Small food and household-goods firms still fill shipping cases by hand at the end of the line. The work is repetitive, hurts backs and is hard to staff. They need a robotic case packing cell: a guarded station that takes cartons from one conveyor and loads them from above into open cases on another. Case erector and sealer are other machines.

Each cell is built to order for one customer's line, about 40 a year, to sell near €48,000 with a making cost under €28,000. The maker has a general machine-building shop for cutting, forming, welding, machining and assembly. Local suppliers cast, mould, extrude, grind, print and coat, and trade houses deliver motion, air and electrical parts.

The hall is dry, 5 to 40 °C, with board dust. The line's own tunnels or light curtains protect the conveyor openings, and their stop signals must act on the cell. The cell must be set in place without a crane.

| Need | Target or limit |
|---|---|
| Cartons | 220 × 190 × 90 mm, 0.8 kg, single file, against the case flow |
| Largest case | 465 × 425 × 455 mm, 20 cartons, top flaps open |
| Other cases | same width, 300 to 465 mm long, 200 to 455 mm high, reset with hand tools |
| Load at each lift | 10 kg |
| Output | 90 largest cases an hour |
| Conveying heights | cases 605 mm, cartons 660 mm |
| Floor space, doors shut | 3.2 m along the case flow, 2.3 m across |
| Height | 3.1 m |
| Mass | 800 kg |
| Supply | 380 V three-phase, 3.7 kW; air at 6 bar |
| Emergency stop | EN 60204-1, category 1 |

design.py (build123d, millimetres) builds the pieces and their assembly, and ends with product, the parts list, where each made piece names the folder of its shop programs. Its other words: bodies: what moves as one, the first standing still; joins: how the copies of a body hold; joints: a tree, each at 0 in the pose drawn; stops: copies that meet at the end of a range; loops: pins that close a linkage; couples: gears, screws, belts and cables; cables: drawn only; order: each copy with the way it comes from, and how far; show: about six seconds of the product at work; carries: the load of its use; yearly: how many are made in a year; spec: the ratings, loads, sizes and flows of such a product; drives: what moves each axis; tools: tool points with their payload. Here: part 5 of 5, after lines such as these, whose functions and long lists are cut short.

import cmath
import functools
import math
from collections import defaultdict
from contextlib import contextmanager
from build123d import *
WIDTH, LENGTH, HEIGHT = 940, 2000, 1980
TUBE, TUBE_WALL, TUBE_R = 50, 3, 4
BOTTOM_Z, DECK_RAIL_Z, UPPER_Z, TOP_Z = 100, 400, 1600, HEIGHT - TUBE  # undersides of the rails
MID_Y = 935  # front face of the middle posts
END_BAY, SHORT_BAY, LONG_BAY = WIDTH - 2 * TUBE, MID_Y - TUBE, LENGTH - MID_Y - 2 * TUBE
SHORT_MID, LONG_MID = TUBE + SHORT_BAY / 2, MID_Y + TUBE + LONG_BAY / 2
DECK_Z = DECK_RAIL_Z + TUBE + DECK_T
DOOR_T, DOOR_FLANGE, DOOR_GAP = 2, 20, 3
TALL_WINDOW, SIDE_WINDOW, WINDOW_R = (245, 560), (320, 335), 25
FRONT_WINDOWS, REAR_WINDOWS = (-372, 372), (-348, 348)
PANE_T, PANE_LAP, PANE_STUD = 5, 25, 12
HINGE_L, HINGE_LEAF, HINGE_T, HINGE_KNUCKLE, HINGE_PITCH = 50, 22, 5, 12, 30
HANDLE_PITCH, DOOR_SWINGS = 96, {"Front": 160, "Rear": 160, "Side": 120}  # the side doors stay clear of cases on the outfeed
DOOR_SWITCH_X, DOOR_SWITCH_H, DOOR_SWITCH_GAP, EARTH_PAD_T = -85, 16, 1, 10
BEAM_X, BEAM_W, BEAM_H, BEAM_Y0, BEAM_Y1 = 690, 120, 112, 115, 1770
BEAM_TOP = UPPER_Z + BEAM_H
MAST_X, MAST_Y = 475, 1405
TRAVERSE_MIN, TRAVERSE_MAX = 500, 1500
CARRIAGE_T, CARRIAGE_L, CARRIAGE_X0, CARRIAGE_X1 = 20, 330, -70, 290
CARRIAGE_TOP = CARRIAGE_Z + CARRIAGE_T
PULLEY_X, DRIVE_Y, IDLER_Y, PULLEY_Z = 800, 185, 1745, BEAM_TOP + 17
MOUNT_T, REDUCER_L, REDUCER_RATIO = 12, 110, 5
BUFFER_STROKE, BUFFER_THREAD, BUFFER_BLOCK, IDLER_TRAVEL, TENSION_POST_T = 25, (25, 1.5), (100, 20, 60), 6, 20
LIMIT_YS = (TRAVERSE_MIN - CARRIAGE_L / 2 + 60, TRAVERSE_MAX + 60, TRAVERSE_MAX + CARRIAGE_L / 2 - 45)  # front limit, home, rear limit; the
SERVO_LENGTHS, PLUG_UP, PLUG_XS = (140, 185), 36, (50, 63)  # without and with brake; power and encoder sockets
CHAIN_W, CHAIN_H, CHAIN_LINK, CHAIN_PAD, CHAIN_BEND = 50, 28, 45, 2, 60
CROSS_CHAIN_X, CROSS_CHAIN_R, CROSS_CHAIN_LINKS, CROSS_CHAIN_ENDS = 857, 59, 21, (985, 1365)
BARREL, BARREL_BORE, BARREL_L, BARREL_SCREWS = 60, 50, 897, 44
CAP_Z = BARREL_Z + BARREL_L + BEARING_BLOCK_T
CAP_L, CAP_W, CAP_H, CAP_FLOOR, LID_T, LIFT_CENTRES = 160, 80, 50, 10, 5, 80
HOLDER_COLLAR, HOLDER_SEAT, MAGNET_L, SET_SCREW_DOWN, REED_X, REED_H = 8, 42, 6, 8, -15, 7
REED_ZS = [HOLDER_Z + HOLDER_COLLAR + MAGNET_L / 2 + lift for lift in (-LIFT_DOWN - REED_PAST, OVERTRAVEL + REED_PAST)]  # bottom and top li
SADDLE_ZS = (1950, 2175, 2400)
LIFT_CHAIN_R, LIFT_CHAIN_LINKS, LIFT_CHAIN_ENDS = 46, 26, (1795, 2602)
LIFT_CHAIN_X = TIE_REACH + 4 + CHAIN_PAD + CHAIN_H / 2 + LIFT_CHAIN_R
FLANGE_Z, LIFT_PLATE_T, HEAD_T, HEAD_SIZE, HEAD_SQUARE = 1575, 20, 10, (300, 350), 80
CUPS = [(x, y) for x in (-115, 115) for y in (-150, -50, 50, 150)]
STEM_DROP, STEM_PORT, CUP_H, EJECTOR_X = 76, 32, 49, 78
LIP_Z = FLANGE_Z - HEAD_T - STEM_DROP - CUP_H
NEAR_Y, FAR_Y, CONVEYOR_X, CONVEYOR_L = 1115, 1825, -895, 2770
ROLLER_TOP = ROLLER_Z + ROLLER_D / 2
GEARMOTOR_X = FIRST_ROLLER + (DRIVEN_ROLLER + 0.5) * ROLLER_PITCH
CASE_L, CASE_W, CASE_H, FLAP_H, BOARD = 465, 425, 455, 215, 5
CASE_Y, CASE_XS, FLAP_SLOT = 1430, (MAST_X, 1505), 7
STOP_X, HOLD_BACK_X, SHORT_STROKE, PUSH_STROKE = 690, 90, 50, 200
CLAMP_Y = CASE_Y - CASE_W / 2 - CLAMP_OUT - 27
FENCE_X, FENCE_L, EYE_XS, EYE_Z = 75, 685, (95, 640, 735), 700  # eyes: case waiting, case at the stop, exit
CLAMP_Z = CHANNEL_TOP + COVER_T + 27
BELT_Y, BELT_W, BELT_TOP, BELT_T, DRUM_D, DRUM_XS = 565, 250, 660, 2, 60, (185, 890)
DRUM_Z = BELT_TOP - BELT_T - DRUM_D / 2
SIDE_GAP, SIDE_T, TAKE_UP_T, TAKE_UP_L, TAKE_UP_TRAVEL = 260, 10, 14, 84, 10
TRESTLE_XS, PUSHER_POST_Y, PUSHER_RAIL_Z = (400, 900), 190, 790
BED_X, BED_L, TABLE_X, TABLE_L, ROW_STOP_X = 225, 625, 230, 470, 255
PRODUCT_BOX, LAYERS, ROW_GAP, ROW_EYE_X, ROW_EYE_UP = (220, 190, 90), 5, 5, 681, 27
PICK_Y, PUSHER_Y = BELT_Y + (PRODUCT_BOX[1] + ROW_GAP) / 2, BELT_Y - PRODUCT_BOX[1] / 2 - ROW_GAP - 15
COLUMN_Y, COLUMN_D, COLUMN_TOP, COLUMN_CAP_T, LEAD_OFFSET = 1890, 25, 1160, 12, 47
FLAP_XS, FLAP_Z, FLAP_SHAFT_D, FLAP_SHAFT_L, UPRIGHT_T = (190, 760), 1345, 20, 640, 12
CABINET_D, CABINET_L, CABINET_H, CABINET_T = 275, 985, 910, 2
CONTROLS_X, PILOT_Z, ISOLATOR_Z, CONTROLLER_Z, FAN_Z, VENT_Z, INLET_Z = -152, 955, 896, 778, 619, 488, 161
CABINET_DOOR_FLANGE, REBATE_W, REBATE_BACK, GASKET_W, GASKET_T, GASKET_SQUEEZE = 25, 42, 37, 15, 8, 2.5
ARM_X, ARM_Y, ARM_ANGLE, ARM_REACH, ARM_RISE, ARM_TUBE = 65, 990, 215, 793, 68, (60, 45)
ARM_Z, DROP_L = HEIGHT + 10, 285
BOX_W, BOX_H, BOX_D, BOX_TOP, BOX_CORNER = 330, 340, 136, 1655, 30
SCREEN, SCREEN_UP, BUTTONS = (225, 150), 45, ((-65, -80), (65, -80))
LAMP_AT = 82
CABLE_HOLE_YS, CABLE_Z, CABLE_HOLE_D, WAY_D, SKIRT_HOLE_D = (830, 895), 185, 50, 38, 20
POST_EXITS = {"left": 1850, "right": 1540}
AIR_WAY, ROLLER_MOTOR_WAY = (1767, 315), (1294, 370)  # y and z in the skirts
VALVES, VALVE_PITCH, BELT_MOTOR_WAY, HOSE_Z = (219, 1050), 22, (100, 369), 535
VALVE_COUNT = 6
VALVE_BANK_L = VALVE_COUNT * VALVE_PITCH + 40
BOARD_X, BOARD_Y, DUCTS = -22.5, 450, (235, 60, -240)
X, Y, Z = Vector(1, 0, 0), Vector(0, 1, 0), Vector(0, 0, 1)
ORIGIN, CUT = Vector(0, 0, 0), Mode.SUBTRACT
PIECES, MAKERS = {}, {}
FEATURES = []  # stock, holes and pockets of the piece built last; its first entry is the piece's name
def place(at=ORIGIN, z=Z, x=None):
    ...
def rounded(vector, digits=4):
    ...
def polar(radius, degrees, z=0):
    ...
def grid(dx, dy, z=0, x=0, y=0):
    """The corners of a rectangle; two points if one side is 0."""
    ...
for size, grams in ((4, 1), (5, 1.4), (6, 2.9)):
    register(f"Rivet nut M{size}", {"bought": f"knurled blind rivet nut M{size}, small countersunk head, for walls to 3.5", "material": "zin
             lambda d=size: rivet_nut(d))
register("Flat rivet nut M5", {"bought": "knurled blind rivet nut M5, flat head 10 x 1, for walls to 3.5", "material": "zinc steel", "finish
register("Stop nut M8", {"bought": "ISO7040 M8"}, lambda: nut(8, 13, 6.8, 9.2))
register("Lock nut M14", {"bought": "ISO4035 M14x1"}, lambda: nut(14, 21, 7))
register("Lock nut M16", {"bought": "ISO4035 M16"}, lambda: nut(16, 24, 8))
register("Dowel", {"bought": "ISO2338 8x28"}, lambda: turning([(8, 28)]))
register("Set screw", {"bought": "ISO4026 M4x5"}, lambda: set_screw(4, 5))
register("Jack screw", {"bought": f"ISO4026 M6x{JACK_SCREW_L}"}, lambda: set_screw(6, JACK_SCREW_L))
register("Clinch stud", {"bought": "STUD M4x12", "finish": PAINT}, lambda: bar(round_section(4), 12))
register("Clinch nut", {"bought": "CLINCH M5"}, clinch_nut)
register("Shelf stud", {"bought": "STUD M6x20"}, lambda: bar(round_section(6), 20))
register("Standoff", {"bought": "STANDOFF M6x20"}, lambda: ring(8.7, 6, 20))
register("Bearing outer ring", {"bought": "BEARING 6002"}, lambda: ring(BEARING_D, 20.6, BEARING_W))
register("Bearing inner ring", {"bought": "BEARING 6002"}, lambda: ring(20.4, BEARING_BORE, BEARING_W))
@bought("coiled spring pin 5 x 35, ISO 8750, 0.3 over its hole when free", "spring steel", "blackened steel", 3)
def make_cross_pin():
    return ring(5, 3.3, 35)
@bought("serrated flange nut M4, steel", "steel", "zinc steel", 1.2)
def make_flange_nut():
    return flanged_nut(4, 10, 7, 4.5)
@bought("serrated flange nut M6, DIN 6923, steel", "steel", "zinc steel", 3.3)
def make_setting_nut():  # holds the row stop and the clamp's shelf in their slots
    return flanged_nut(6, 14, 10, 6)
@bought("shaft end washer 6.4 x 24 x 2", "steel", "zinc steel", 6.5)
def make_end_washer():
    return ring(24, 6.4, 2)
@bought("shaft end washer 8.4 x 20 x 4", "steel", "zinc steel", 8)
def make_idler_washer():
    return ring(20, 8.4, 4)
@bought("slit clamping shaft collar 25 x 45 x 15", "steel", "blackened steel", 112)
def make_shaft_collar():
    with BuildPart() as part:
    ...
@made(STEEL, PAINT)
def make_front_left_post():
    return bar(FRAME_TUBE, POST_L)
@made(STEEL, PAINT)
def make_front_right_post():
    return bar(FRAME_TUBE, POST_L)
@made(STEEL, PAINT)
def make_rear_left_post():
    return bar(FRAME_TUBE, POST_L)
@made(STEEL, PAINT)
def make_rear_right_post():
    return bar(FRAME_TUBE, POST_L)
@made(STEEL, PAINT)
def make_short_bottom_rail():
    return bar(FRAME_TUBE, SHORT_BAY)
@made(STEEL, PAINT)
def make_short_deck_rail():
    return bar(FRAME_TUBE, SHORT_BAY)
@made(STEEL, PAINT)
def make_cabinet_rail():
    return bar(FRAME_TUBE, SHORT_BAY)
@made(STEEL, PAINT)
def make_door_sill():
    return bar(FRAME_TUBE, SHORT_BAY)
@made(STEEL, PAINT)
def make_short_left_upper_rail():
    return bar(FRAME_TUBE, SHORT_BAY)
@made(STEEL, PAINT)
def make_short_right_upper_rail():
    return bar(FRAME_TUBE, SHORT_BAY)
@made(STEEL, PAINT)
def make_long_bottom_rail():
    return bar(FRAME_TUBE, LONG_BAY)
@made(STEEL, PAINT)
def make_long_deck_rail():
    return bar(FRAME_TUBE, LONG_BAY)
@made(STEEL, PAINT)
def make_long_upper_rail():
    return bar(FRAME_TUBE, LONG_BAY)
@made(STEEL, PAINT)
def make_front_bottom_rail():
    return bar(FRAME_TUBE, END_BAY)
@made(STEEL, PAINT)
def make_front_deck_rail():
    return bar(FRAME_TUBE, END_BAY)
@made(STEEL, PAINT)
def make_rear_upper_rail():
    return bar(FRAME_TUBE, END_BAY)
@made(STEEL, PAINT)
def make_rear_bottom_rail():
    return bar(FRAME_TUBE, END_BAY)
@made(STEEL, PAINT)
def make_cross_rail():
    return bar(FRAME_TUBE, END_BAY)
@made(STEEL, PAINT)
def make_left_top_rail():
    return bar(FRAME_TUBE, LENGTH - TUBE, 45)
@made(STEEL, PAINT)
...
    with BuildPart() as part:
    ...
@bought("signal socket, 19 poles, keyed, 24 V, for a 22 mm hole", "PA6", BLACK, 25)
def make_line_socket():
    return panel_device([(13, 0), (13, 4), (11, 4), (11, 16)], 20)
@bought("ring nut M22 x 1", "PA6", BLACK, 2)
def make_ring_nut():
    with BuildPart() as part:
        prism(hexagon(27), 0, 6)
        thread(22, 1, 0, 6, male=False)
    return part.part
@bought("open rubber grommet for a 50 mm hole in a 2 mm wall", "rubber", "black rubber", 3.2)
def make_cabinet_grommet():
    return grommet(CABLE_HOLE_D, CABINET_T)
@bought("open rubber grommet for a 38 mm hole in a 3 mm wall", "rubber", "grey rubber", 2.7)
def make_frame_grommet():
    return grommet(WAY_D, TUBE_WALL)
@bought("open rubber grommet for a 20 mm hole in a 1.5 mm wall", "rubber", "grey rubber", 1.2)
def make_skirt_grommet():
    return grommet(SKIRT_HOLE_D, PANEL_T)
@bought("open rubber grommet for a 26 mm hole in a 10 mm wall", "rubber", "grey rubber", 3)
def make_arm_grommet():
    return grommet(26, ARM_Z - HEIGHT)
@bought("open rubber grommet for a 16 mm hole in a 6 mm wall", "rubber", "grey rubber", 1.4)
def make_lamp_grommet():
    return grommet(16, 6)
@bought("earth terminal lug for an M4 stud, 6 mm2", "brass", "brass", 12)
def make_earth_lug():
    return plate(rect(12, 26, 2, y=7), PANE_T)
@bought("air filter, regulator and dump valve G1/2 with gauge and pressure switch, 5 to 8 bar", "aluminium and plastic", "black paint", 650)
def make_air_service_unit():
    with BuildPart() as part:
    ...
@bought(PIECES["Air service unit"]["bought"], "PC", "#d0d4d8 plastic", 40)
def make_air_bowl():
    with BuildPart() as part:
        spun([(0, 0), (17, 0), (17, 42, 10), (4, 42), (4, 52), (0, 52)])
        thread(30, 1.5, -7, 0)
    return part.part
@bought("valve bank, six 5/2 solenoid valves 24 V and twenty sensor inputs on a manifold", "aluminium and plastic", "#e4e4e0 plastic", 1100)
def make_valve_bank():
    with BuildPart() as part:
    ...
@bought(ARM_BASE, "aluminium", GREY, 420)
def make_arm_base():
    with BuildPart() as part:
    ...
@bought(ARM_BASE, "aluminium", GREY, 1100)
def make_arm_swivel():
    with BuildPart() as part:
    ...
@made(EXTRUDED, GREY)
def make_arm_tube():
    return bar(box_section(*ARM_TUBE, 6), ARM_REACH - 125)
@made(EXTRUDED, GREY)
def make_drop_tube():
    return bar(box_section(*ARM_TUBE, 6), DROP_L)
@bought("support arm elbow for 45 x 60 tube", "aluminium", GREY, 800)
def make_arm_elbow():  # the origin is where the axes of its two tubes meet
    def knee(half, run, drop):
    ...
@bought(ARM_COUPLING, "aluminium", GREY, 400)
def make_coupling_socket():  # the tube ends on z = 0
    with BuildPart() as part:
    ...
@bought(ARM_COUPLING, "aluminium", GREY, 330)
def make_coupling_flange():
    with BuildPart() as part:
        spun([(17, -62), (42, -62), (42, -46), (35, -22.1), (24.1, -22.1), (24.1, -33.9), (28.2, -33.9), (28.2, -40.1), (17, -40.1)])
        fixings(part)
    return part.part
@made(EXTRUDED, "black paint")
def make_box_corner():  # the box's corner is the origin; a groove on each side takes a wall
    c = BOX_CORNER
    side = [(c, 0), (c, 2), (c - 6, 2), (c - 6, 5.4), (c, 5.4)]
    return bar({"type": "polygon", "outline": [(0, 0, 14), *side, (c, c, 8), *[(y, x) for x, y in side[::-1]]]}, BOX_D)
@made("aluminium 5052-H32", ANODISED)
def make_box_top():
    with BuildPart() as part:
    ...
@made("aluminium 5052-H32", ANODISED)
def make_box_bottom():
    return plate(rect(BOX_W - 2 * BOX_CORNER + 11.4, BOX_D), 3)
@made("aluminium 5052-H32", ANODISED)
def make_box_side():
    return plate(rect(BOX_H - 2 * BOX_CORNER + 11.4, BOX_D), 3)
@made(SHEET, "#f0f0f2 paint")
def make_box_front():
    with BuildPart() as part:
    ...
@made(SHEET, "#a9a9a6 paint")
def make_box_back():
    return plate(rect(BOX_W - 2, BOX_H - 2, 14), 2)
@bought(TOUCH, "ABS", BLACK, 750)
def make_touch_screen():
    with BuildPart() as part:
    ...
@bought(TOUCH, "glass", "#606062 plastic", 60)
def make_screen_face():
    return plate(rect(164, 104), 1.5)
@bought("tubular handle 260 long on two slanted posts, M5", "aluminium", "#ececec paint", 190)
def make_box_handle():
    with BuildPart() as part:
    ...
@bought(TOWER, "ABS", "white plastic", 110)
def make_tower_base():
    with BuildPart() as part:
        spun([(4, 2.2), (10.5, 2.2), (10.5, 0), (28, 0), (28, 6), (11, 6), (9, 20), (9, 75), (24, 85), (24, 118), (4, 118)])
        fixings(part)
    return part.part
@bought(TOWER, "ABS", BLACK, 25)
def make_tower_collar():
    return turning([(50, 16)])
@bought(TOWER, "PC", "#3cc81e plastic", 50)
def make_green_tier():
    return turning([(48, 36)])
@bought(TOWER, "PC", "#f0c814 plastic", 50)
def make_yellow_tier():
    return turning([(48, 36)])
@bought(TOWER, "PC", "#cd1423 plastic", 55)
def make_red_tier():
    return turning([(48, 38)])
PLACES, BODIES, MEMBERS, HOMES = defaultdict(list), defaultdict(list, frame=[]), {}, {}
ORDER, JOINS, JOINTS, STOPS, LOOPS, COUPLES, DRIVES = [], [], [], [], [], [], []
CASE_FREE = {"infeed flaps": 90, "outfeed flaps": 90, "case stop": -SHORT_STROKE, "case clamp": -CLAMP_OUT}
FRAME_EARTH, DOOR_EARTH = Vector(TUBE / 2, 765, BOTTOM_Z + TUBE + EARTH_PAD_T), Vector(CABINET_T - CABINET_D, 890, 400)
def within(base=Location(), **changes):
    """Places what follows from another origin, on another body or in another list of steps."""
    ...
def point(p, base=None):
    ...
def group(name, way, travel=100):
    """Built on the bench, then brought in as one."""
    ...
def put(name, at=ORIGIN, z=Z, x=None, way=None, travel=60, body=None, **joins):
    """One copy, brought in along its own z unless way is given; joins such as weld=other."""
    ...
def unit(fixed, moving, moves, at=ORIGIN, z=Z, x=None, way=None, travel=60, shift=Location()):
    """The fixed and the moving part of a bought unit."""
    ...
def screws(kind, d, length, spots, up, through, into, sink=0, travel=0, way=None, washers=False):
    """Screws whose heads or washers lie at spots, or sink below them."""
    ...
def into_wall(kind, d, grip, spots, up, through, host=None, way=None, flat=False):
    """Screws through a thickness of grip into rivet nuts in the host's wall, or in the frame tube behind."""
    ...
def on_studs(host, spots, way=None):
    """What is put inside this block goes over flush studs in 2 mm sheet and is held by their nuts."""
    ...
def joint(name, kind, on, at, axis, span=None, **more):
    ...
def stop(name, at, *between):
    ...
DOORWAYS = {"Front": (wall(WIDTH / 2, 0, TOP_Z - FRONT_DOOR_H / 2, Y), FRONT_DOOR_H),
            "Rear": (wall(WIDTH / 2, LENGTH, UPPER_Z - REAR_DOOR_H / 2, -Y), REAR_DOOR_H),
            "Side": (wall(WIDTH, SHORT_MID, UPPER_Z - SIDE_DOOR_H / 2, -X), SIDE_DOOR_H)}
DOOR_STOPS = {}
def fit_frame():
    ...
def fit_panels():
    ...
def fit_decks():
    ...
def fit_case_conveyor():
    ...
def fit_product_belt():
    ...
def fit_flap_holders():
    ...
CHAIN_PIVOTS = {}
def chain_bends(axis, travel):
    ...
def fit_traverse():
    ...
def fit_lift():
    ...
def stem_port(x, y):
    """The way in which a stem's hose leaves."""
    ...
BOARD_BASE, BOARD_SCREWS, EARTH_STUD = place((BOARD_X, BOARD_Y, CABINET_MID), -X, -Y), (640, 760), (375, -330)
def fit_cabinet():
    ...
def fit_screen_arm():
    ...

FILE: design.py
def fit_doors(kind, bay, window, windows, hinges):
    opening, high = DOORWAYS[kind]
    holds = [(1, "Door switch", "Door magnet", DOOR_SWITCH_GAP)] + [(-1, "Door catch", "Catch striker", 0.3)] * (window == TALL_WINDOW)  # above and below
    for k in (1, -1):  # the second leaf is the first one upside down
        name, centre, pin = f"{kind.lower()} door {1 + (k < 0)}", -(leaf_width(bay) + DOOR_GAP) / 2, (DOOR_GAP - bay) / 2
        with within(opening * place(x=X * k)):
            for end, fixed, _, gap in holds:
                with within(place((DOOR_SWITCH_X, k * end * high / 2, DOOR_FLANGE + gap + 10), Y * -(k * end))):
                    into_wall("Cap", 4, DOOR_SWITCH_H, grid(36, 0, DOOR_SWITCH_H), Z, put(fixed, travel=20))
            with group(name, -Z), within(body=name):
                leaf = put(f"{kind} door", X * centre)
                for end, _, moving, _ in holds:
                    with within(place((DOOR_SWITCH_X, k * end * (high / 2 - DOOR_GAP - DOOR_T), DOOR_FLANGE - 7), Y * -(k * end))):
                        screws("Countersunk", 3, 8, grid(36, 0, -DOOR_T), -Z, leaf, put(moving, travel=20))
                for v in windows:
                    with within(Pos(centre, v, DOOR_T)), on_studs(leaf, grid(window[0] + 2 * PANE_STUD, window[1] + 2 * PANE_STUD)):
                        put("Tall pane" if window == TALL_WINDOW else "Side pane")
                screws("Button", 4, 8, grid(0, HANDLE_PITCH, DOOR_T, -22), Z, leaf, put("Door handle", X * -22, -Z))
            for v in hinges:
                with within(place((pin, v, 0), -Z)):
                    fixed, moving = unit("Hinge frame leaf", "Hinge door leaf", name, travel=20)
                    into_wall("Button", 5, HINGE_T, grid(0, HINGE_PITCH, HINGE_T, -HINGE_PITCH / 2), Z, fixed)
                    with within(body=name):
                        into_wall("Button", 5, HINGE_T, grid(0, HINGE_PITCH, HINGE_T, HINGE_PITCH / 2), Z, moving, leaf)
            joint(name, "hinge", "frame", (pin, hinges[0], -HINGE_PIN[0][2]), Y, [0, DOOR_SWINGS[kind]])
            stop(name, 0, leaf, DOOR_STOPS[kind])


def fit_guard_doors():
    """The case and product openings have no doors: the line closes them with its own tunnels or light curtains, which plug into the line socket."""
    fit_doors("Front", END_BAY, TALL_WINDOW, FRONT_WINDOWS, (-675, -225, 225, 675))
    fit_doors("Rear", END_BAY, TALL_WINDOW, REAR_WINDOWS, (-650, -228, 228, 650))
    fit_doors("Side", SHORT_BAY, SIDE_WINDOW, (0,), (-160, 160))


def fit_cases():
    pitch = CASE_XS[1] - CASE_XS[0]
    for name, x in zip(("open case", "full case"), CASE_XS):
        with within(Pos(x, CASE_Y, ROLLER_TOP), body=name):
            case = put("Spread case", way=[[0, 0, 165], [-1500, 0, 0]]) if name == "open case" else put("Case", travel=200)
            if name == "full case":
                put("Cartons", Z * BOARD, travel=700, rests=case)
            joint(name, "slide", "frame", ORIGIN, X, [0, pitch], loose=True, **({"after": {"full case": pitch, **CASE_FREE}} if name == "open case" else {}))


fit_frame()
fit_panels()
fit_decks()
fit_product_belt()
fit_case_conveyor()
fit_cases()
fit_flap_holders()
fit_traverse()
fit_lift()
fit_cabinet()
fit_screen_arm()
fit_guard_doors()


# ---------------------------------------------------------------- cables and hoses
CABLES = []
SHEATH, AIR = "#a4a6a8 rubber", "#b9c4cc plastic"
LANES = [Vector(i - 1, (i + j) % 3 - 1, j - 1) * 7 for i in range(3) for j in range(3)]  # apart in each run along x, y or z
POST_Y, CABINET_RUN_X = MID_Y + TUBE / 2, -130


def cable(d, finish, *way):
    """Straight runs from corner to corner with bends of four diameters; a name gives the body that carries it from the next corner on."""
    body, corners, through = "frame", [], []
    for item in way:
        if isinstance(item, str):
            body = item
        else:
            corners.append((body, Vector(item)))
    runs = [b - a for (_, a), (_, b) in zip(corners, corners[1:])]
    rooms = [run.length / (1 if k in (0, len(runs) - 1) else 2) for k, run in enumerate(runs)]
    for k, (body, corner) in enumerate(corners):
        before, after = max(k - 1, 0), min(k, len(runs) - 1)
        ways = runs[before].normalized(), runs[after].normalized()
        reach = min(4 * d * max(math.tan(math.radians(ways[0].get_angle(ways[1])) / 2), 0.6), rooms[before], rooms[after])
        bend = [(corners[before][0], corner - ways[0] * reach, ways[0]), (body, corner + ways[1] * reach, ways[1])]
        for carrier, at, along in bend if before != after else [(body, corner, ways[0])]:
            if not through or math.dist(through[-1][1], tuple(at)) > 0.5:
                through.append([carrier, rounded(at, 2), rounded(along)])
    CABLES.append({"d": d, "finish": finish, "through": through})


def on_board(u, v, w):
    return point((u, v, w), BOARD_BASE)


def wire_cabinet():
    upper, middle, lower = DUCTS
    ends = {"main": (-220, 277.5, upper), "L1": (-140, 277.5, upper), "L2": (-100, 277.5, upper), "L3": (-60, 277.5, upper),
            "contactor 1": (20, 281, upper), "contactor 2": (100, 281, upper), "mirror 1": (24, 281, upper), "mirror 2": (104, 281, upper), "supply in": (180, 257.5, upper), "24 V": (220, 257.5, upper),
            "controller in": (-180, 195, upper), "inputs": (-140, 105, middle), "outputs": (-180, 105, middle),
            "pulse 1": (-220, 105, middle), "pulse 2": (-100, 105, middle), "safety out": (-20, 200, upper), "safety in": (-20, 100, middle),
            "reset": (-16, 200, upper), "status": (-24, 100, middle), "line out": (-60, 200, upper), "line in": (-60, 100, middle), "fuses in": (180, 186, upper), "fused": (220, 114, middle),
            "contacts": (60, 190, upper), "coils": (60, 110, middle), "drive 1": (-220, -15, middle), "drive 2": (-100, -15, middle),
            "chopper": (-100, -165, lower), "resistor": (20, -160, lower), "filter in": (220, -20, middle), "filter out": (180, -20, middle),
            **{f"terminal {k + 1}": (40 * k - 100, -302, lower) for k in range(6)}}

    def stub(name, w):
        u, v, duct = ends[name]
        return [on_board(u, v, min(w, 30)), on_board(u, duct, w)]

    mains = [("chopper", "resistor"), ("main", "filter in"), *[("filter out", phase) for phase in ("L1", "L2", "L3")], *[(phase, "contactor 1") for phase in ("L1", "L2", "L3")],
             ("contactor 1", "contactor 2"), *[("contactor 2", load) for load in ("drive 1", "drive 2", "contacts")], ("L3", "supply in")]
    low = [("24 V", "fuses in"), *[("fused", load) for load in ("controller in", "safety out", "line out", "terminal 4", "drive 2")],
           ("inputs", "terminal 1"), ("outputs", "terminal 2"), ("outputs", "coils"), ("pulse 1", "drive 1"), ("pulse 2", "drive 2"), ("drive 1", "inputs"), ("drive 2", "inputs"),
           ("safety in", "terminal 3"), ("line in", "terminal 6"), ("line out", "safety in"), ("safety in", "drive 1"), ("safety in", "drive 2"), ("status", "inputs"),
           ("safety out", "contactor 1"), ("safety out", "contactor 2"), ("terminal 5", "mirror 2"), ("mirror 2", "mirror 1"), ("mirror 1", "reset")]
    for links, finish, side in ((mains, "black rubber", 1), (low, "#2848b0 rubber", -1)):
        for k, (a, b) in enumerate(links):
            w, edge = 18 + 4 * (k % 7), side * (318 + 5 * (k // 7))
            around = [] if ends[a][2] == ends[b][2] else [on_board(edge, ends[a][2], w), on_board(edge, ends[b][2], w)]
            cable(3, finish, *stub(a, w), *around, *stub(b, w)[::-1][ends[a][::2] == ends[b][::2]:])
    cable(11, "black rubber", (CONTROLS_X, 12, INLET_Z), (CONTROLS_X, 125, INLET_Z), (CONTROLS_X, 125, ISOLATOR_Z - 12), (CONTROLS_X, 67, ISOLATOR_Z - 12))
    cable(7, "black rubber", (CONTROLS_X, 67, ISOLATOR_Z + 12), (CONTROLS_X, 120, ISOLATOR_Z + 12), on_board(300, 420, 30), on_board(-220, 420, 30), on_board(-220, 362.5, 30))
    lug = on_board(EARTH_STUD[0], EARTH_STUD[1] + 15, BOARD_X + CABINET_T + PANE_T)
    cable(4, "#9cc020 rubber", (CONTROLS_X, 12, INLET_Z + 8), (CONTROLS_X, lug.Y, INLET_Z + 8), (CONTROLS_X, lug.Y, lug.Z), lug)
    cable(4, "#9cc020 rubber", lug + Y * 4, lug + (-40, 4, 0), on_board(150, -315, 25), on_board(130, -315, 25))
    first, tail = on_board(-130, -330, 25), DOOR_EARTH + (PANE_T, 0, 15)
    x, y = REBATE_BACK - 12 - CABINET_D, CABINET_L - REBATE_W - 20  # the door's earth wire climbs near the pivots, with a loop for the swing
    cable(4, "#9cc020 rubber", first, (first.X, y, first.Z), (x, y, first.Z), "cabinet door", (x, y, tail.Z), (x, tail.Y, tail.Z), tail)
    way, tail = leave_cabinet(11, 0, Vector(14, -15, 0)), FRAME_EARTH + (0, 15, PANE_T)
    cable(4, "#9cc020 rubber", *way[:-1], (tail.X, way[-1][1], CABLE_Z), (tail.X, tail.Y, CABLE_Z), tail)
    first, socket = on_board(-122, -330, 48), Vector(CONTROLS_X, CABINET_L - 20, INLET_Z)
    cable(8, SHEATH, first, (CONTROLS_X - 30, first.Y, first.Z), (CONTROLS_X - 30, first.Y + 150, INLET_Z), socket - Y * 60, socket)
    colours = {"fused": ("red rubber", "black rubber"), "contacts": ("brown rubber", "blue rubber")}
    for x, y, z, source, w in ((0, 42, PILOT_Z, "fused", 42), (0, 27, FAN_Z, "fused", 46), (-40, 92, CONTROLLER_Z + 20, "contacts", 42), (40, 92, CONTROLLER_Z + 20, "contacts", 46)):
        for k, finish in zip((-1, 1), colours[source]):
            first, second = stub(source, w + k)
            cable(2, finish, first, second, (second.X, 112, second.Z), (second.X - 25, 112, z + 4 * k), (CONTROLS_X + x, 112, z + 4 * k), (CONTROLS_X + x, y, z + 4 * k))


def leave_cabinet(source, grommet_number, lane):
    """From a servo drive's plug, a speed controller or a numbered terminal, out to the tray under the deck."""
    x, y, z = Vector(CABINET_RUN_X, CABLE_HOLE_YS[grommet_number], CABLE_Z) + lane
    if isinstance(source, int):
        first = on_board(20 * source - 110, -330, 48)
        start = [first, (x, first.Y, first.Z), (x, first.Y + 90, z)]
    elif source[0] == "drive":
        first = on_board(source[1], -165, BOARD_X - x)
        start = [first, (x, first.Y, z)]
    else:
        first = Vector(CONTROLS_X + source[1], 92, CONTROLLER_Z - 20)
        start = [first, first + Y * 50, (first.X, first.Y + 50, z), (x, first.Y + 150, z)]
    return [*start, (x, y, z), (TUBE, y, z)]


def in_lane(lane, *corners):
    return [Vector(p) + lane for p in corners]


def up_post(hand, lane, from_y):
    """Over the tray's rim, into the middle post and out at its top."""
    x, inward = (TUBE / 2, 1) if hand == "left" else (WIDTH - TUBE / 2, -1)
    return in_lane(lane, (x + inward * (100 if inward > 0 else 330), from_y, CABLE_Z), (x + inward * 200, from_y, CABLE_Z + 40), (x + inward * 200, POST_Y, CABLE_Z + 40),
                   (x + inward * 90, POST_Y, CABLE_Z), (x, POST_Y, CABLE_Z), (x, POST_Y, POST_EXITS[hand]))


def wire_gantry():
    top, exit_z = CARRIAGE_TOP - CHAIN_PAD - CHAIN_H / 2, POST_EXITS["right"]
    low, plug_z = top - 2 * CROSS_CHAIN_R, BEAM_TOP - REDUCER_L - SERVO_LENGTHS[0] + PLUG_UP

    def riser(source, lane):
        return [*leave_cabinet(source, 0, lane), *up_post("right", lane, CABLE_HOLE_YS[0])]

    def forward(lane, y):
        return in_lane(lane, (830, POST_Y, exit_z), (830, y, exit_z))

    def through_chain(axis, aside):
        return [item for body, pivot in CHAIN_PIVOTS[axis][1:] for item in (body, pivot + aside)]

    def to_carriage(lane, across):
        x, y, z = CROSS_CHAIN_X + across, MAST_Y + 80 + across, exit_z + lane.Z
        return [(820, POST_Y + lane.Y, z), (820, POST_Y + 70, z), (x, POST_Y + 140, z), (x, POST_Y + 140, low), *through_chain("traverse", X * across), (x, y, top), (x, y, top + 70)]

    def to_head(across, side):
        y, z, fixed, moving = MAST_Y + side, CARRIAGE_TOP + 18, MAST_X + LIFT_CHAIN_X + LIFT_CHAIN_R, MAST_X + LIFT_CHAIN_X - LIFT_CHAIN_R
        return [(fixed - 66, MAST_Y + 80 + across, z), (fixed - 66, y, z), (fixed, y, z), *through_chain("lift", Y * side), (moving, y, FLANGE_Z + 100)]

    for d, plug, lane, side in zip((8, 6), PLUG_XS, (LANES[4], LANES[0]), (-11, 11)):  # traverse motor: power, encoder
        x, y = PULLEY_X + plug, DRIVE_Y + plug
        cable(d, SHEATH, *riser(("drive", side - 225), lane), *forward(lane, DRIVE_Y + 260), (x, y + 80, plug_z), (x, y, plug_z), (PULLEY_X + 14, y, plug_z))
    for d, plug, lane, side, across in zip((8, 6), PLUG_XS, (LANES[3], LANES[2]), (11, -11), (15, 7.5)):  # lift motor: power with brake, encoder
        x, y, z, face = MAST_X + across - 7, MAST_Y + 80 + across, CAP_Z - SERVO_LENGTHS[1] + PLUG_UP, MAST_Y + (BARREL + d) / 2
        up_barrel = [(x + 20, y, top + 70), (x, face, top + 130), (x, face, SADDLE_ZS[-1] + 35)]
        to_plug = in_lane(Vector(MAST_X - LIFT_CENTRES - plug, MAST_Y, z), (0, 50, -60), (0, 50, 0), (0, 14, 0))
        cable(d, SHEATH, *riser(("drive", side - 105), lane), *to_carriage(lane, across), *up_barrel, *to_plug)
    cable(6, SHEATH, *riser(0, LANES[5]), *to_carriage(LANES[5], 1), *to_head(1, 12), (MAST_X + EJECTOR_X + 10, MAST_Y + 12, FLANGE_Z + 38))
    supply = [(VALVES[0] + 10, VALVES[1], DECK_Z), (VALVES[0] + 10, VALVES[1], CABLE_Z), *up_post("right", LANES[1], VALVES[1])]
    cable(8, AIR, *supply, *to_carriage(LANES[1], -6.5), *to_head(-6.5, 0), (MAST_X + EJECTOR_X, MAST_Y, FLANGE_Z + 62), (MAST_X + EJECTOR_X, MAST_Y, FLANGE_Z + 46))
    x, y = MAST_X + REED_X, MAST_Y + BARREL / 2
    cable(4, SHEATH, *riser(1, LANES[6]), *to_carriage(LANES[6], -13), (x, MAST_Y + 67, REED_ZS[0]), (x, y + REED_H, REED_ZS[0]))
    cable(4, SHEATH, "traverse", (x + 2.5, y + 3, REED_ZS[0] + 12), (x + 2.5, y + 3, REED_ZS[1] - 12))
    y, z = TRAVERSE_MIN - CARRIAGE_L / 2 - BUFFER_STROKE + 5, BEAM_TOP + 6  # between the buffer's block and the rails' ends
    cable(4, SHEATH, *riser(2, LANES[7]), *forward(LANES[7], y + 100), (762, y, exit_z), (762, y, z), (BEAM_X, y, z), (BEAM_X, LIMIT_YS[0] - 9, z))
    for a, b in zip(LIMIT_YS, LIMIT_YS[1:]):
        cable(4, SHEATH, (BEAM_X, a + 9, z), (BEAM_X, b - 9, z))
    door_switches([*riser(3, LANES[8]), *forward(LANES[8], SHORT_MID + 250)], Vector(WIDTH - 30, SHORT_MID, UPPER_Z - 7), -Y)
    x, y = BELT_MOTOR_WAY
    cable(7, "black rubber", *leave_cabinet(("speed", 40), 0, LANES[1]), (x, CABLE_HOLE_YS[0], CABLE_Z), (x, CABLE_HOLE_YS[0], CABLE_Z + 190), (x, y, CABLE_Z + 190), (x, y, DRUM_Z - 110), (DRUM_XS[0] - 40, y, DRUM_Z - 110))
    head = Vector(MAST_X, MAST_Y, FLANGE_Z)
    for d, finish, y in ((8, AIR, 45), (5, SHEATH, -45)):  # from one ejector to the other
        cable(d, finish, "lift", *in_lane(head, (EJECTOR_X - 15, y, 29), (15 - EJECTOR_X, y, 29)))
    for x, y in CUPS:
        u, v, z, way = math.copysign(1, x), math.copysign(1, y), STEM_PORT - HEAD_T, stem_port(x, y)
        run = [(u * EJECTOR_X, v * 60, z), (u * EJECTOR_X, y, z)] if way.X else [(u * (EJECTOR_X + 15), v * -20, z + 8 * v), (x, v * -20, z + 8 * v)]
        cable(6, AIR, "lift", *in_lane(head, *run, Vector(x, y, z) + way * 6))


def door_switches(way, middle, along):
    cable(4, SHEATH, *way, middle + along * (DOOR_SWITCH_X - 75), middle + along * (DOOR_SWITCH_X - 25))
    cable(4, SHEATH, middle + along * (DOOR_SWITCH_X + 25), middle - along * (DOOR_SWITCH_X + 25))


def wire_guard():
    exit_z, hang = POST_EXITS["left"], polar(ARM_REACH, ARM_ANGLE) + Vector(ARM_X, ARM_Y, 0)

    def riser(source, lane):
        return [*leave_cabinet(source, 1, lane), *up_post("left", lane, CABLE_HOLE_YS[1]), Vector(85, POST_Y, exit_z) + lane]

    def through_arm(side):
        return [*in_lane(Y * side, (85, POST_Y + 12, exit_z + 55), (ARM_X, ARM_Y, HEIGHT - 30)), "screen arm",
                *in_lane(Y * side, (ARM_X, ARM_Y, ARM_Z + ARM_RISE), hang + Z * (ARM_Z + ARM_RISE)), "screen", hang + (0, side, BOX_TOP + 30)]

    middle = hang + Z * (BOX_TOP - BOX_H / 2)
    (stop_y, button_z), (start_y, _) = BUTTONS
    cable(7, SHEATH, *riser(4, LANES[4]), *through_arm(4), *in_lane(middle, (0, 4, SCREEN_UP), (-38, 4, SCREEN_UP)))
    cable(5, SHEATH, *riser(5, LANES[3]), *through_arm(-4), *in_lane(middle, (0, -4, 0), (0, stop_y, button_z), (-22, stop_y, button_z)))
    cable(4, SHEATH, "screen", *in_lane(middle, (-38, start_y, 0), (0, start_y, 0), (0, start_y, button_z), (-22, start_y, button_z)))
    x, z = TUBE - 12, TOP_Z - 4
    cable(5, SHEATH, *riser(6, LANES[1]), (x + 6, POST_Y - 120, z), (x + 6, 200, z), (LAMP_AT, LAMP_AT, z), (LAMP_AT, LAMP_AT, HEIGHT - TUBE_R + 118))
    door_switches([*riser(7, LANES[5]), (x, POST_Y - 140, z), (x, 110, z), (110, 30, z)], Vector(WIDTH / 2, 30, TOP_Z - 7), X)
    z = UPPER_Z + TUBE + 4
    door_switches([*riser(8, LANES[7]), (60, POST_Y, exit_z - 60), (60, POST_Y, z), (x, POST_Y + 120, z), (x, 1860, z), (75, 1910, z), (75, 1910, UPPER_Z - 7), (130, LENGTH - 30, UPPER_Z - 7)],
                  Vector(WIDTH / 2, LENGTH - 30, UPPER_Z - 7), X)

    def rearward(source, lane, x, z):
        y = CABLE_HOLE_YS[1] + lane.Y
        return [*leave_cabinet(source, 1, lane), (x, y, CABLE_Z + lane.Z), (x, y, z)]

    (x, y), (air_y, air_z), (motor_y, motor_z) = VALVES, AIR_WAY, ROLLER_MOTOR_WAY
    cable(7, "black rubber", *rearward(("speed", -40), LANES[0], 300, motor_z), (300, motor_y, motor_z), (GEARMOTOR_X - 66, motor_y, motor_z))
    cable(8, SHEATH, *rearward(9, LANES[2], x, motor_z), (x, y - 8, motor_z), (x, y - 8, DECK_Z))
    cable(4, SHEATH, *rearward(10, LANES[6], x - 30, air_z + 5), (x - 30, air_y, air_z + 5), (-20, air_y, air_z + 5), (-20, air_y + 50.5, air_z + 5))
    cable(8, AIR, (-36, air_y + 50.5, air_z - 2), (-36, air_y, air_z - 2), (x - 10, air_y, air_z - 2), (x - 10, y, air_z - 2), (x - 10, y, DECK_Z))


def pipe_actuators():
    """Two hoses and the reed switches' lead from each valve, and the leads of the optical sensors."""
    def valve(number, line):
        x, y = VALVES[0] + (number - (VALVE_COUNT - 1) / 2) * VALVE_PITCH + 6.2 * (line - 1), VALVES[1] + 12 * (line - 1)
        return (*((6, AIR), (6, AIR), (4, SHEATH))[line], (x, y, DECK_Z + 54)), x, y

    rear = COLUMN_Y + 14
    for line in range(3):
        port, short, long = (58, 58, 46.5)[line], (14, SHORT_STROKE + 14, 39)[line], (14, PUSH_STROKE + 14, 114)[line]
        for number, flap_x in enumerate(FLAP_XS):
            start, x, y = valve(number + 1, line)
            end = flap_x + (-20, 20, 0)[line]
            across = [(x, rear + 7 * line, HOSE_Z), (end, rear + 7 * line, HOSE_Z + (0 if number else 150))]
            cable(*start, (x, y, HOSE_Z), *across, (end, rear, 760), "flap height", (end, rear, FLAP_Z - (122, 122, 110)[line]))
        for number, stop_x in ((0, HOLD_BACK_X), (3, STOP_X)):
            start, x, y = valve(number, line)
            z = DECK_Z + SHORT_STROKE + 28 - short
            cable(*start, (x, y, HOSE_Z), (x, CASE_Y + 120, HOSE_Z), (stop_x, CASE_Y + 120, z), (stop_x, CASE_Y + port, z))
        start, x, y = valve(4, line)
        cable(*start, (x, y, CLAMP_Z), (x + 100, CLAMP_Y - short, CLAMP_Z), (CASE_XS[0] - port, CLAMP_Y - short, CLAMP_Z))
        start, x, y = valve(5, line)
        z, rise = PUSHER_RAIL_Z - 29, PUSHER_Y - max(long, 60)
        cable(*start, (x, y, HOSE_Z), (x, rise, HOSE_Z), (x, rise, z), (x + 90, PUSHER_Y - long, z), (MAST_X - port, PUSHER_Y - long, z))
    x, y, z = VALVES[0] - VALVE_BANK_L / 2 + 16, VALVES[1], HOSE_Z + 8
    for k, eye_x in enumerate(EYE_XS):
        back = FAR_Y + 20 + 5 * k
        cable(4, SHEATH, (x, y + 10 * k, DECK_Z + 22), (x, y + 10 * k, z), (x + 20 + 5 * k, NEAR_Y - 10, z), (x + 20 + 5 * k, back, z), (eye_x, back, z), (eye_x, back, EYE_Z), (eye_x, CASE_Y + CASE_W / 2 + 16, EYE_Z))
    z, back = BELT_TOP + ROW_EYE_UP, BELT_Y - SIDE_GAP / 2 - SIDE_T - 16
    cable(4, SHEATH, (x, y - 15, DECK_Z + 22), (x, y - 15, z), (x, BELT_Y, z), (ROW_STOP_X - 28, BELT_Y, z))
    cable(4, SHEATH, (x - 8, y - 15, DECK_Z + 22), (x - 8, y - 15, z), (x - 8, back - 35, z), (ROW_EYE_X, back - 35, z), (ROW_EYE_X, back, z))


wire_cabinet()
wire_gantry()
wire_guard()
pipe_actuators()

def copies(name):
    """Builds a piece, notes its threads, and gives all its copies in place."""
    piece = MAKERS[name]()
    threads = [{"male": f.get("male", False), "d": f["d"], "pitch": f["thread"], "from": rounded(f["at"]), "to": rounded(f["at"] + f["way"] * f["depth"])} for f in FEATURES if "thread" in f]
    if threads:
        PIECES[name]["threads"] = threads
    return [location * piece for location in PLACES[name]]


if __name__ == "__main__":
    assembly = Compound(children=[
        *copies("Front left post"),  # Front left post
        *copies("Short bottom rail"),  # Short bottom rail
        *copies("Short deck rail"),  # Short deck rail
        *copies("Cabinet rail"),  # Cabinet rail
        *copies("Short left upper rail"),  # Short left upper rail
        *copies("Middle left post"),  # Middle left post
        *copies("Long bottom rail"),  # Long bottom rail
        *copies("Long deck rail"),  # Long deck rail
        *copies("Long upper rail"),  # Long upper rail
        *copies("Rear left post"),  # Rear left post
        *copies("Front bottom rail"),  # Front bottom rail
        *copies("Front deck rail"),  # Front deck rail
        *copies("Rear upper rail"),  # Rear upper rail
        *copies("Rear bottom rail"),  # Rear bottom rail
        *copies("Cross rail"),  # Cross rail
        *copies("Front right post"),  # Front right post
        *copies("Door sill"),  # Door sill
        *copies("Short right upper rail"),  # Short right upper rail
        *copies("Middle right post"),  # Middle right post
        *copies("Rear right post"),  # Rear right post
        *copies("Left top rail"),  # Left top rail
        *copies("Rear top rail"),  # Rear top rail
        *copies("Right top rail"),  # Right top rail
        *copies("Front top rail"),  # Front top rail
        *copies("Beam pad"),  # Beam pad
        *copies("Tension post"),  # Tension post
        *copies("Earth pad"),  # Earth pad
        *copies("Door stop"),  # Door stop
        *copies("Arm pad"),  # Arm pad
        *copies("Lamp gusset"),  # Lamp gusset
        *copies("Foot pad"),  # Foot pad
        *copies("Foot base"),  # Foot base
        *copies("Foot stud"),  # Foot stud
        *copies("Lock nut M16"),  # Lock nut M16
        *copies("Castor fork"),  # Castor fork
        *copies("Castor wheel"),  # Castor wheel
        *copies("Cable tray"),  # Cable tray
        *copies("Rivet nut M5"),  # Rivet nut M5
        *copies("Button screw M5x12"),  # Button screw M5x12
        *copies("Earth lug"),  # Earth lug
        *copies("Cap screw M4x12"),  # Cap screw M4x12
        *copies("Frame grommet"),  # Frame grommet
        *copies("Short band"),  # Short band
        *copies("Flat rivet nut M5"),  # Flat rivet nut M5
        *copies("Long band"),  # Long band
        *copies("Rear band"),  # Rear band
        *copies("Wall panel"),  # Wall panel
        *copies("Front skirt"),  # Front skirt
        *copies("Short skirt"),  # Short skirt
        *copies("Long skirt"),  # Long skirt
        *copies("Air skirt"),  # Air skirt
        *copies("Air service unit"),  # Air service unit
        *copies("Air bowl"),  # Air bowl
        *copies("Skirt grommet"),  # Skirt grommet
        *copies("Front deck"),  # Front deck
        *copies("Rear deck"),  # Rear deck
        *copies("Short cylinder"),  # Short cylinder
        *copies("Short piston"),  # Short piston
        *copies("Cap screw M5x12"),  # Cap screw M5x12
        *copies("Case stop"),  # Case stop
        *copies("Button screw M6x12"),  # Button screw M6x12
        *copies("Valve bank"),  # Valve bank
        *copies("Cap screw M5x35"),  # Cap screw M5x35
        *copies("Button screw M5x14"),  # Button screw M5x14
        *copies("Pusher rail"),  # Pusher rail
        *copies("Pusher saddle"),  # Pusher saddle
        *copies("Pusher post"),  # Pusher post
        *copies("Long sole"),  # Long sole
        *copies("Belt leg"),  # Belt leg
        *copies("Short sole"),  # Short sole
        *copies("Belt bed"),  # Belt bed
        *copies("Belt side"),  # Belt side
        *copies("Button screw M5x20"),  # Button screw M5x20
        *copies("Drive drum"),  # Drive drum
        *copies("Tail drum"),  # Tail drum
        *copies("Product belt"),  # Product belt
        *copies("Bearing outer ring"),  # Bearing outer ring
        *copies("Bearing inner ring"),  # Bearing inner ring
        *copies("Take up block"),  # Take up block
        *copies("Drum key"),  # Drum key
        *copies("Belt motor"),  # Belt motor
        *copies("Belt motor shaft"),  # Belt motor shaft
        *copies("Cap screw M6x80"),  # Cap screw M6x80
        *copies("Cap screw M6x25 with washer"),  # Cap screw M6x25 with washer
        *copies("Jack block"),  # Jack block
        *copies("Cap screw M5x25 with washer"),  # Cap screw M5x25 with washer
        *copies("Jack screw"),  # Jack screw
        *copies("Layer table"),  # Layer table
        *copies("Button screw M5x25"),  # Button screw M5x25
        *copies("Row eye bracket"),  # Row eye bracket
        *copies("Photo eye"),  # Photo eye
        *copies("Cap screw M3x16"),  # Cap screw M3x16
        *copies("Row stop"),  # Row stop
        *copies("Cap screw M6x65"),  # Cap screw M6x65
        *copies("Setting nut"),  # Setting nut
        *copies("Cap screw M3x20"),  # Cap screw M3x20
        *copies("Dead plate"),  # Dead plate
        *copies("Button screw M4x10"),  # Button screw M4x10
        *copies("Lane guide"),  # Lane guide
        *copies("Button screw M5x25 with washer"),  # Button screw M5x25 with washer
        *copies("Cap screw M6x25"),  # Cap screw M6x25
        *copies("Pusher cylinder"),  # Pusher cylinder
        *copies("Pusher piston"),  # Pusher piston
        *copies("Cap screw M5x16"),  # Cap screw M5x16
        *copies("Pusher plate"),  # Pusher plate
        *copies("Rivet nut M6"),  # Rivet nut M6
        *copies("Drive channel"),  # Drive channel
        *copies("Roller axle"),  # Roller axle
        *copies("Roller"),  # Roller
        *copies("Roller chain"),  # Roller chain
        *copies("Chain pan"),  # Chain pan
        *copies("Chain duct"),  # Chain duct
        *copies("Clinch nut"),  # Clinch nut
        *copies("Tie bar"),  # Tie bar
        *copies("Plain channel"),  # Plain channel
        *copies("Button screw M8x16"),  # Button screw M8x16
        *copies("Cap screw M6x14"),  # Cap screw M6x14
        *copies("Hose grommet"),  # Hose grommet
        *copies("Stand bar"),  # Stand bar
        *copies("Stand leg"),  # Stand leg
        *copies("Stand top"),  # Stand top
        *copies("Stand sole"),  # Stand sole
        *copies("Cap screw M8x20"),  # Cap screw M8x20
        *copies("Stop nut M8"),  # Stop nut M8
        *copies("Motor bracket"),  # Motor bracket
        *copies("Cap screw M6x16"),  # Cap screw M6x16
        *copies("Roller motor"),  # Roller motor
        *copies("Roller motor shaft"),  # Roller motor shaft
        *copies("Cap screw M6x16 with washer"),  # Cap screw M6x16 with washer
        *copies("Drive sprocket"),  # Drive sprocket
        *copies("End washer"),  # End washer
        *copies("Drive chain"),  # Drive chain
        *copies("Guard face"),  # Guard face
        *copies("Guard sleeve"),  # Guard sleeve
        *copies("Guard band"),  # Guard band
        *copies("Cap screw M4x45"),  # Cap screw M4x45
        *copies("Chain cover"),  # Chain cover
        *copies("Button screw M3x5"),  # Button screw M3x5
        *copies("Guide bracket"),  # Guide bracket
        *copies("Button screw M6x20"),  # Button screw M6x20
        *copies("Infeed rail"),  # Infeed rail
        *copies("Short rail rod"),  # Short rail rod
        *copies("Countersunk screw M6x20"),  # Countersunk screw M6x20
        *copies("Infeed wear strip"),  # Infeed wear strip
        *copies("Countersunk screw M5x16"),  # Countersunk screw M5x16
        *copies("Star knob"),  # Star knob
        *copies("Rail rod"),  # Rail rod
        *copies("Outfeed rail"),  # Outfeed rail
        *copies("Outfeed wear strip"),  # Outfeed wear strip
        *copies("Case fence"),  # Case fence
        *copies("Button screw M6x14"),  # Button screw M6x14
        *copies("Clamp shelf"),  # Clamp shelf
        *copies("Clamp pad"),  # Clamp pad
        *copies("Pad sleeve"),  # Pad sleeve
        *copies("Shelf stud"),  # Shelf stud
        *copies("Spread case"),  # Spread case
        *copies("Case"),  # Case
        *copies("Cartons"),  # Cartons
        *copies("Column"),  # Column
        *copies("Shaft collar"),  # Shaft collar
        *copies("Bridge slider"),  # Bridge slider
        *copies("Slider bush"),  # Slider bush
        *copies("Column cap"),  # Column cap
        *copies("Countersunk screw M8x30"),  # Countersunk screw M8x30
        *copies("Lead nut"),  # Lead nut
        *copies("Cap screw M4x16"),  # Cap screw M4x16
        *copies("Second lead screw"),  # Second lead screw
        *copies("Screw keeper"),  # Screw keeper
        *copies("Cap screw M4x25"),  # Cap screw M4x25
        *copies("Height sprocket"),  # Height sprocket
        *copies("Cross pin"),  # Cross pin
        *copies("Column foot"),  # Column foot
        *copies("Lead screw"),  # Lead screw
        *copies("Position counter"),  # Position counter
        *copies("Cap screw M4x60"),  # Cap screw M4x60
        *copies("Height lock"),  # Height lock
        *copies("Height knob"),  # Height knob
        *copies("Height chain"),  # Height chain
        *copies("Bridge"),  # Bridge
        *copies("Flap upright"),  # Flap upright
        *copies("Cap screw M6x50"),  # Cap screw M6x50
        *copies("Rotary actuator"),  # Rotary actuator
        *copies("Rotary table"),  # Rotary table
        *copies("Shaft hub"),  # Shaft hub
        *copies("Flap shaft"),  # Flap shaft
        *copies("Finger clamp"),  # Finger clamp
        *copies("Clamp lever"),  # Clamp lever
        *copies("Flap finger"),  # Flap finger
        *copies("Flap wire"),  # Flap wire
        *copies("Button screw M5x16"),  # Button screw M5x16
        *copies("Beam"),  # Beam
        *copies("Profile rail"),  # Profile rail
        *copies("Cap screw M5x20"),  # Cap screw M5x20
        *copies("Rail block"),  # Rail block
        *copies("Limit switch"),  # Limit switch
        *copies("Beam cover"),  # Beam cover
        *copies("Carriage plate"),  # Carriage plate
        *copies("Drive plate"),  # Drive plate
        *copies("Cap screw M8x25"),  # Cap screw M8x25
        *copies("Reducer housing"),  # Reducer housing
        *copies("Reducer output"),  # Reducer output
        *copies("Reducer input"),  # Reducer input
        *copies("Traverse motor"),  # Traverse motor
        *copies("Traverse rotor"),  # Traverse rotor
        *copies("Traverse pulley"),  # Traverse pulley
        *copies("Idler plate"),  # Idler plate
        *copies("Cap screw M8x25 with washer"),  # Cap screw M8x25 with washer
        *copies("Idler pin"),  # Idler pin
        *copies("Idler pulley"),  # Idler pulley
        *copies("Idler spacer"),  # Idler spacer
        *copies("Idler washer"),  # Idler washer
        *copies("Cap screw M8x50"),  # Cap screw M8x50
        *copies("Buffer block"),  # Buffer block
        *copies("Cap screw M8x70"),  # Cap screw M8x70
        *copies("Buffer"),  # Buffer
        *copies("Buffer nut"),  # Buffer nut
        *copies("Belt anchor"),  # Belt anchor
        *copies("Countersunk screw M6x25"),  # Countersunk screw M6x25
        *copies("Traverse belt"),  # Traverse belt
        *copies("Belt clamp"),  # Belt clamp
        *copies("Cap screw M6x45 with washer"),  # Cap screw M6x45 with washer
        *copies("Chain tray"),  # Chain tray
        *copies("Cable trough"),  # Cable trough
        *copies("Chain arm"),  # Chain arm
        *copies("Chain end link"),  # Chain end link
        *copies("Chain link"),  # Chain link
        *copies("Rivet nut M4"),  # Rivet nut M4
        *copies("Button screw M4x14"),  # Button screw M4x14
        *copies("Fairlead"),  # Fairlead
        *copies("Mast foot"),  # Mast foot
        *copies("Gland bush"),  # Gland bush
        *copies("Grease nipple"),  # Grease nipple
        *copies("Barrel"),  # Barrel
        *copies("Grease plug"),  # Grease plug
        *copies("Breather"),  # Breather
        *copies("Cap screw M6x30"),  # Cap screw M6x30
        *copies("Thrust tube"),  # Thrust tube
        *copies("Tube end"),  # Tube end
        *copies("Nut holder"),  # Nut holder
        *copies("Piston magnet"),  # Piston magnet
        *copies("Guide ring"),  # Guide ring
        *copies("Ball nut"),  # Ball nut
        *copies("Ball screw"),  # Ball screw
        *copies("Screw steady"),  # Screw steady
        *copies("Set screw"),  # Set screw
        *copies("Bearing block"),  # Bearing block
        *copies("Thrust outer rings"),  # Thrust outer rings
        *copies("Thrust inner rings"),  # Thrust inner rings
        *copies("Screw lock nut"),  # Screw lock nut
        *copies("Motor jack"),  # Motor jack
        *copies("Belt case"),  # Belt case
        *copies("Cap screw M6x50 with washer"),  # Cap screw M6x50 with washer
        *copies("Lift motor"),  # Lift motor
        *copies("Lift rotor"),  # Lift rotor
        *copies("Motor pulley"),  # Motor pulley
        *copies("Screw pulley"),  # Screw pulley
        *copies("Lift belt"),  # Lift belt
        *copies("Belt case lid"),  # Belt case lid
        *copies("Countersunk screw M4x12"),  # Countersunk screw M4x12
        *copies("Barrel switch"),  # Barrel switch
        *copies("Cap screw M3x12"),  # Cap screw M3x12
        *copies("Cable saddle"),  # Cable saddle
        *copies("Cap screw M8x35"),  # Cap screw M8x35
        *copies("Rod wiper"),  # Rod wiper
        *copies("Ball bush"),  # Ball bush
        *copies("Guide rod"),  # Guide rod
        *copies("Buffer ring"),  # Buffer ring
        *copies("Tie plate"),  # Tie plate
        *copies("Chain hanger"),  # Chain hanger
        *copies("Lift plate"),  # Lift plate
        *copies("Cap screw M10x30"),  # Cap screw M10x30
        *copies("Dowel"),  # Dowel
        *copies("Head plate"),  # Head plate
        *copies("Ejector"),  # Ejector
        *copies("Stem sleeve"),  # Stem sleeve
        *copies("Stem plunger"),  # Stem plunger
        *copies("Lock nut M14"),  # Lock nut M14
        *copies("Cup fitting"),  # Cup fitting
        *copies("Suction cup"),  # Suction cup
        *copies("Chain guide"),  # Chain guide
        *copies("Guide strap"),  # Guide strap
        *copies("Guide foot"),  # Guide foot
        *copies("Cap screw M6x55"),  # Cap screw M6x55
        *copies("Cabinet shell"),  # Cabinet shell
        *copies("Cabinet front wall"),  # Cabinet front wall
        *copies("Cabinet rear wall"),  # Cabinet rear wall
        *copies("Upright rebate"),  # Upright rebate
        *copies("Cross rebate"),  # Cross rebate
        *copies("Lock keeper"),  # Lock keeper
        *copies("Clinch stud"),  # Clinch stud
        *copies("Flange nut"),  # Flange nut
        *copies("Standoff"),  # Standoff
        *copies("Mounting plate"),  # Mounting plate
        *copies("Din rail"),  # Din rail
        *copies("Main breaker"),  # Main breaker
        *copies("Circuit breaker"),  # Circuit breaker
        *copies("Contactor"),  # Contactor
        *copies("Power supply"),  # Power supply
        *copies("Controller"),  # Controller
        *copies("Safety relay"),  # Safety relay
        *copies("Relay block"),  # Relay block
        *copies("Fuse block"),  # Fuse block
        *copies("Terminal strip"),  # Terminal strip
        *copies("Wiring duct"),  # Wiring duct
        *copies("Button screw M4x12"),  # Button screw M4x12
        *copies("Servo drive"),  # Servo drive
        *copies("Braking resistor"),  # Braking resistor
        *copies("Mains filter"),  # Mains filter
        *copies("Cap screw M6x12"),  # Cap screw M6x12
        *copies("Isolator"),  # Isolator
        *copies("Cabinet fan"),  # Cabinet fan
        *copies("Speed controller"),  # Speed controller
        *copies("Outlet grille"),  # Outlet grille
        *copies("Pilot lamp"),  # Pilot lamp
        *copies("Ring nut"),  # Ring nut
        *copies("Mains inlet"),  # Mains inlet
        *copies("Line socket"),  # Line socket
        *copies("Cabinet grommet"),  # Cabinet grommet
        *copies("Cabinet door"),  # Cabinet door
        *copies("Door gasket"),  # Door gasket
        *copies("Door pivot"),  # Door pivot
        *copies("Lock housing"),  # Lock housing
        *copies("Lock spindle"),  # Lock spindle
        *copies("Button screw M4x8"),  # Button screw M4x8
        *copies("Lock tongue"),  # Lock tongue
        *copies("Button screw M6x12 with washer"),  # Button screw M6x12 with washer
        *copies("Arm grommet"),  # Arm grommet
        *copies("Arm base"),  # Arm base
        *copies("Arm swivel"),  # Arm swivel
        *copies("Button screw M6x16"),  # Button screw M6x16
        *copies("Arm tube"),  # Arm tube
        *copies("Arm elbow"),  # Arm elbow
        *copies("Drop tube"),  # Drop tube
        *copies("Coupling socket"),  # Coupling socket
        *copies("Coupling flange"),  # Coupling flange
        *copies("Box back"),  # Box back
        *copies("Box corner"),  # Box corner
        *copies("Box top"),  # Box top
        *copies("Box bottom"),  # Box bottom
        *copies("Box side"),  # Box side
        *copies("Box handle"),  # Box handle
        *copies("Box front"),  # Box front
        *copies("Touch screen"),  # Touch screen
        *copies("Screen face"),  # Screen face
        *copies("Stop button"),  # Stop button
        *copies("Start button"),  # Start button
        *copies("Lamp grommet"),  # Lamp grommet
        *copies("Tower base"),  # Tower base
        *copies("Tower collar"),  # Tower collar
        *copies("Green tier"),  # Green tier
        *copies("Yellow tier"),  # Yellow tier
        *copies("Red tier"),  # Red tier
        *copies("Door switch"),  # Door switch
        *copies("Door catch"),  # Door catch
        *copies("Front door"),  # Front door
        *copies("Door magnet"),  # Door magnet
        *copies("Countersunk screw M3x8"),  # Countersunk screw M3x8
        *copies("Catch striker"),  # Catch striker
        *copies("Tall pane"),  # Tall pane
        *copies("Door handle"),  # Door handle
        *copies("Hinge frame leaf"),  # Hinge frame leaf
        *copies("Hinge door leaf"),  # Hinge door leaf
        *copies("Rear door"),  # Rear door
        *copies("Side door"),  # Side door
        *copies("Side pane"),  # Side pane
    ])


def stroke(axis, start, end, seconds, steps=16, **others):
    at_rest = chain_bends(axis, 0)
    for k in range(1, steps + 1):
        move = {name: round(a + (b - a) * k / steps, 1) for name, (a, b) in others.items()}
        move[axis] = round(start + (end - start) * (1 - math.cos(math.pi * k / steps)) / 2, 1)
        move.update({name: round(bend - at_rest[name], 4) for name, bend in chain_bends(axis, move[axis]).items()})
        yield {"move": move, "seconds": seconds / steps, "steady": True}


OVER_BELT, OVER_CASE = PICK_Y - MAST_Y, CASE_Y - MAST_Y
PICK, DROP = BELT_TOP + PRODUCT_BOX[2] - LIP_Z, ROLLER_TOP + BOARD + PRODUCT_BOX[2] - LIP_Z
product = {
    "name": "Two-axis gantry top-load case packer",
    "yearly": 40,
    "pieces": PIECES,
    "bodies": BODIES,
    "joins": JOINS,
    "joints": JOINTS,
    "stops": STOPS,
    "couples": COUPLES,
    "drives": DRIVES,
    "loops": LOOPS,
    "tools": [{"on": "Head plate-1", "at": [MAST_X, MAST_Y, LIP_Z], "payload_kg": 10}],
    # Supply rails
    #   380 V, three phases, N and PE, 16 A: inlet, isolator, main breaker, filter; 5 x 2.5 mm2. PE has its own stud,
    #     and wires to the earth terminals, the cabinet door and the frame.
    #   220 V from L1 and L2, 10 A each: breaker, two safety contactors in series, one servo drive (5.5 A, peak 17 A for 3 s).
    #   220 V from L3, 10 A: breaker to the power supply (1.3 A), and through contactors and relays to both speed controllers (2.6 A).
    #   24 V, 10 A from the power supply, 3.9 A used, through eight fuses: 2 A each for controller, valves and lift brake (0.5 mm2 and more);
    #     1 A each for safety circuit, sensors, head, screen, and lamps with fan (0.25 mm2).
    # Load: driver or input; cable
    #   traverse motor and encoder: servo drive 1; 4 x 1 mm2 and three shielded pairs, up the right middle post
    #   lift motor, brake and encoder: servo drive 2 with its brake output; 6 x 1 mm2 and three pairs, post and traverse chain
    #   servo drives: pulse and direction on outputs 1-4, enable on 5-6, alarm reset on 7; ready and alarm on inputs 1-4
    #   two ejectors with vacuum switches: outputs 8-11, inputs 5-6; 8 cores, post and both chains
    #   three traverse and two lift switches: inputs 7-11; one cable for each axis, looped from switch to switch
    #   roller motor and belt motor: speed controllers 1 and 2, run by relays on outputs 12-13; 4 x 0.75 mm2 each
    #   six valves, twelve reed switches, five optical sensors: valve bank to outputs 14-19, inputs 12-28; 27 cores under the deck
    #   dump valve and pressure switch: safety relay 1 and input 29; 4 cores through the air skirt
    #   signal tower: outputs 20-22; 4 cores up the left middle post
    #   touch screen and green button: 24 V, serial port, input 30 and the reset loop; 10 cores, left middle post and arm
    #   stop button and six door switches: in series on both channels of safety relay 1, whose status goes to input 31; 4 cores each
    #   line socket: the line's light curtains and stop buttons on safety relay 2, whose contacts lie in both channels of relay 1;
    #     output 23 calls one case from the erector when the hold-back is empty, 24 calls product; the line answers on inputs 32-33
    #   fan and pilot lamp: 24 V from their fuse
    # Stop, category 1 of EN 60204-1: relay 1 dumps the air, the controller clears its outputs and both servos brake; 0.3 s later
    #   the delayed contacts drop the drives' torque and both contactors, and the lift brake closes. Without mains the drives short their motors.
    # Restart: the green button's second contact resets relay 1 through both contactors' mirror contacts; only a further press starts the cycle.
    "cables": CABLES,
    "carries": [{"on": ["Head plate-1"], "newtons": 100}],
    "order": ORDER,
    "show": [
        {"move": {"hold back": SHORT_STROKE}, "seconds": 0.2},
        *stroke("traverse", 0, OVER_BELT, 1, pusher=(0, -PUSH_STROKE)),
        *stroke("lift", 0, PICK, 1.1, **{"product belt": (0, 540)}),
        *stroke("lift", PICK, 0, 1.1),
        *stroke("traverse", OVER_BELT, OVER_CASE, 1, **{"product belt": (540, 1080)}),
        *stroke("lift", 0, DROP, 1.2, pusher=(-PUSH_STROKE, 0)),
        *stroke("lift", DROP, 0, 1.2),
        {"move": CASE_FREE, "seconds": 0.5},
        {"move": {"rollers": 640, "open case": 280, "full case": 280}, "seconds": 1.2, "steady": True},
    ],
    "spec": {"grams": 688000, "volts": 380, "watts": 3700},
}
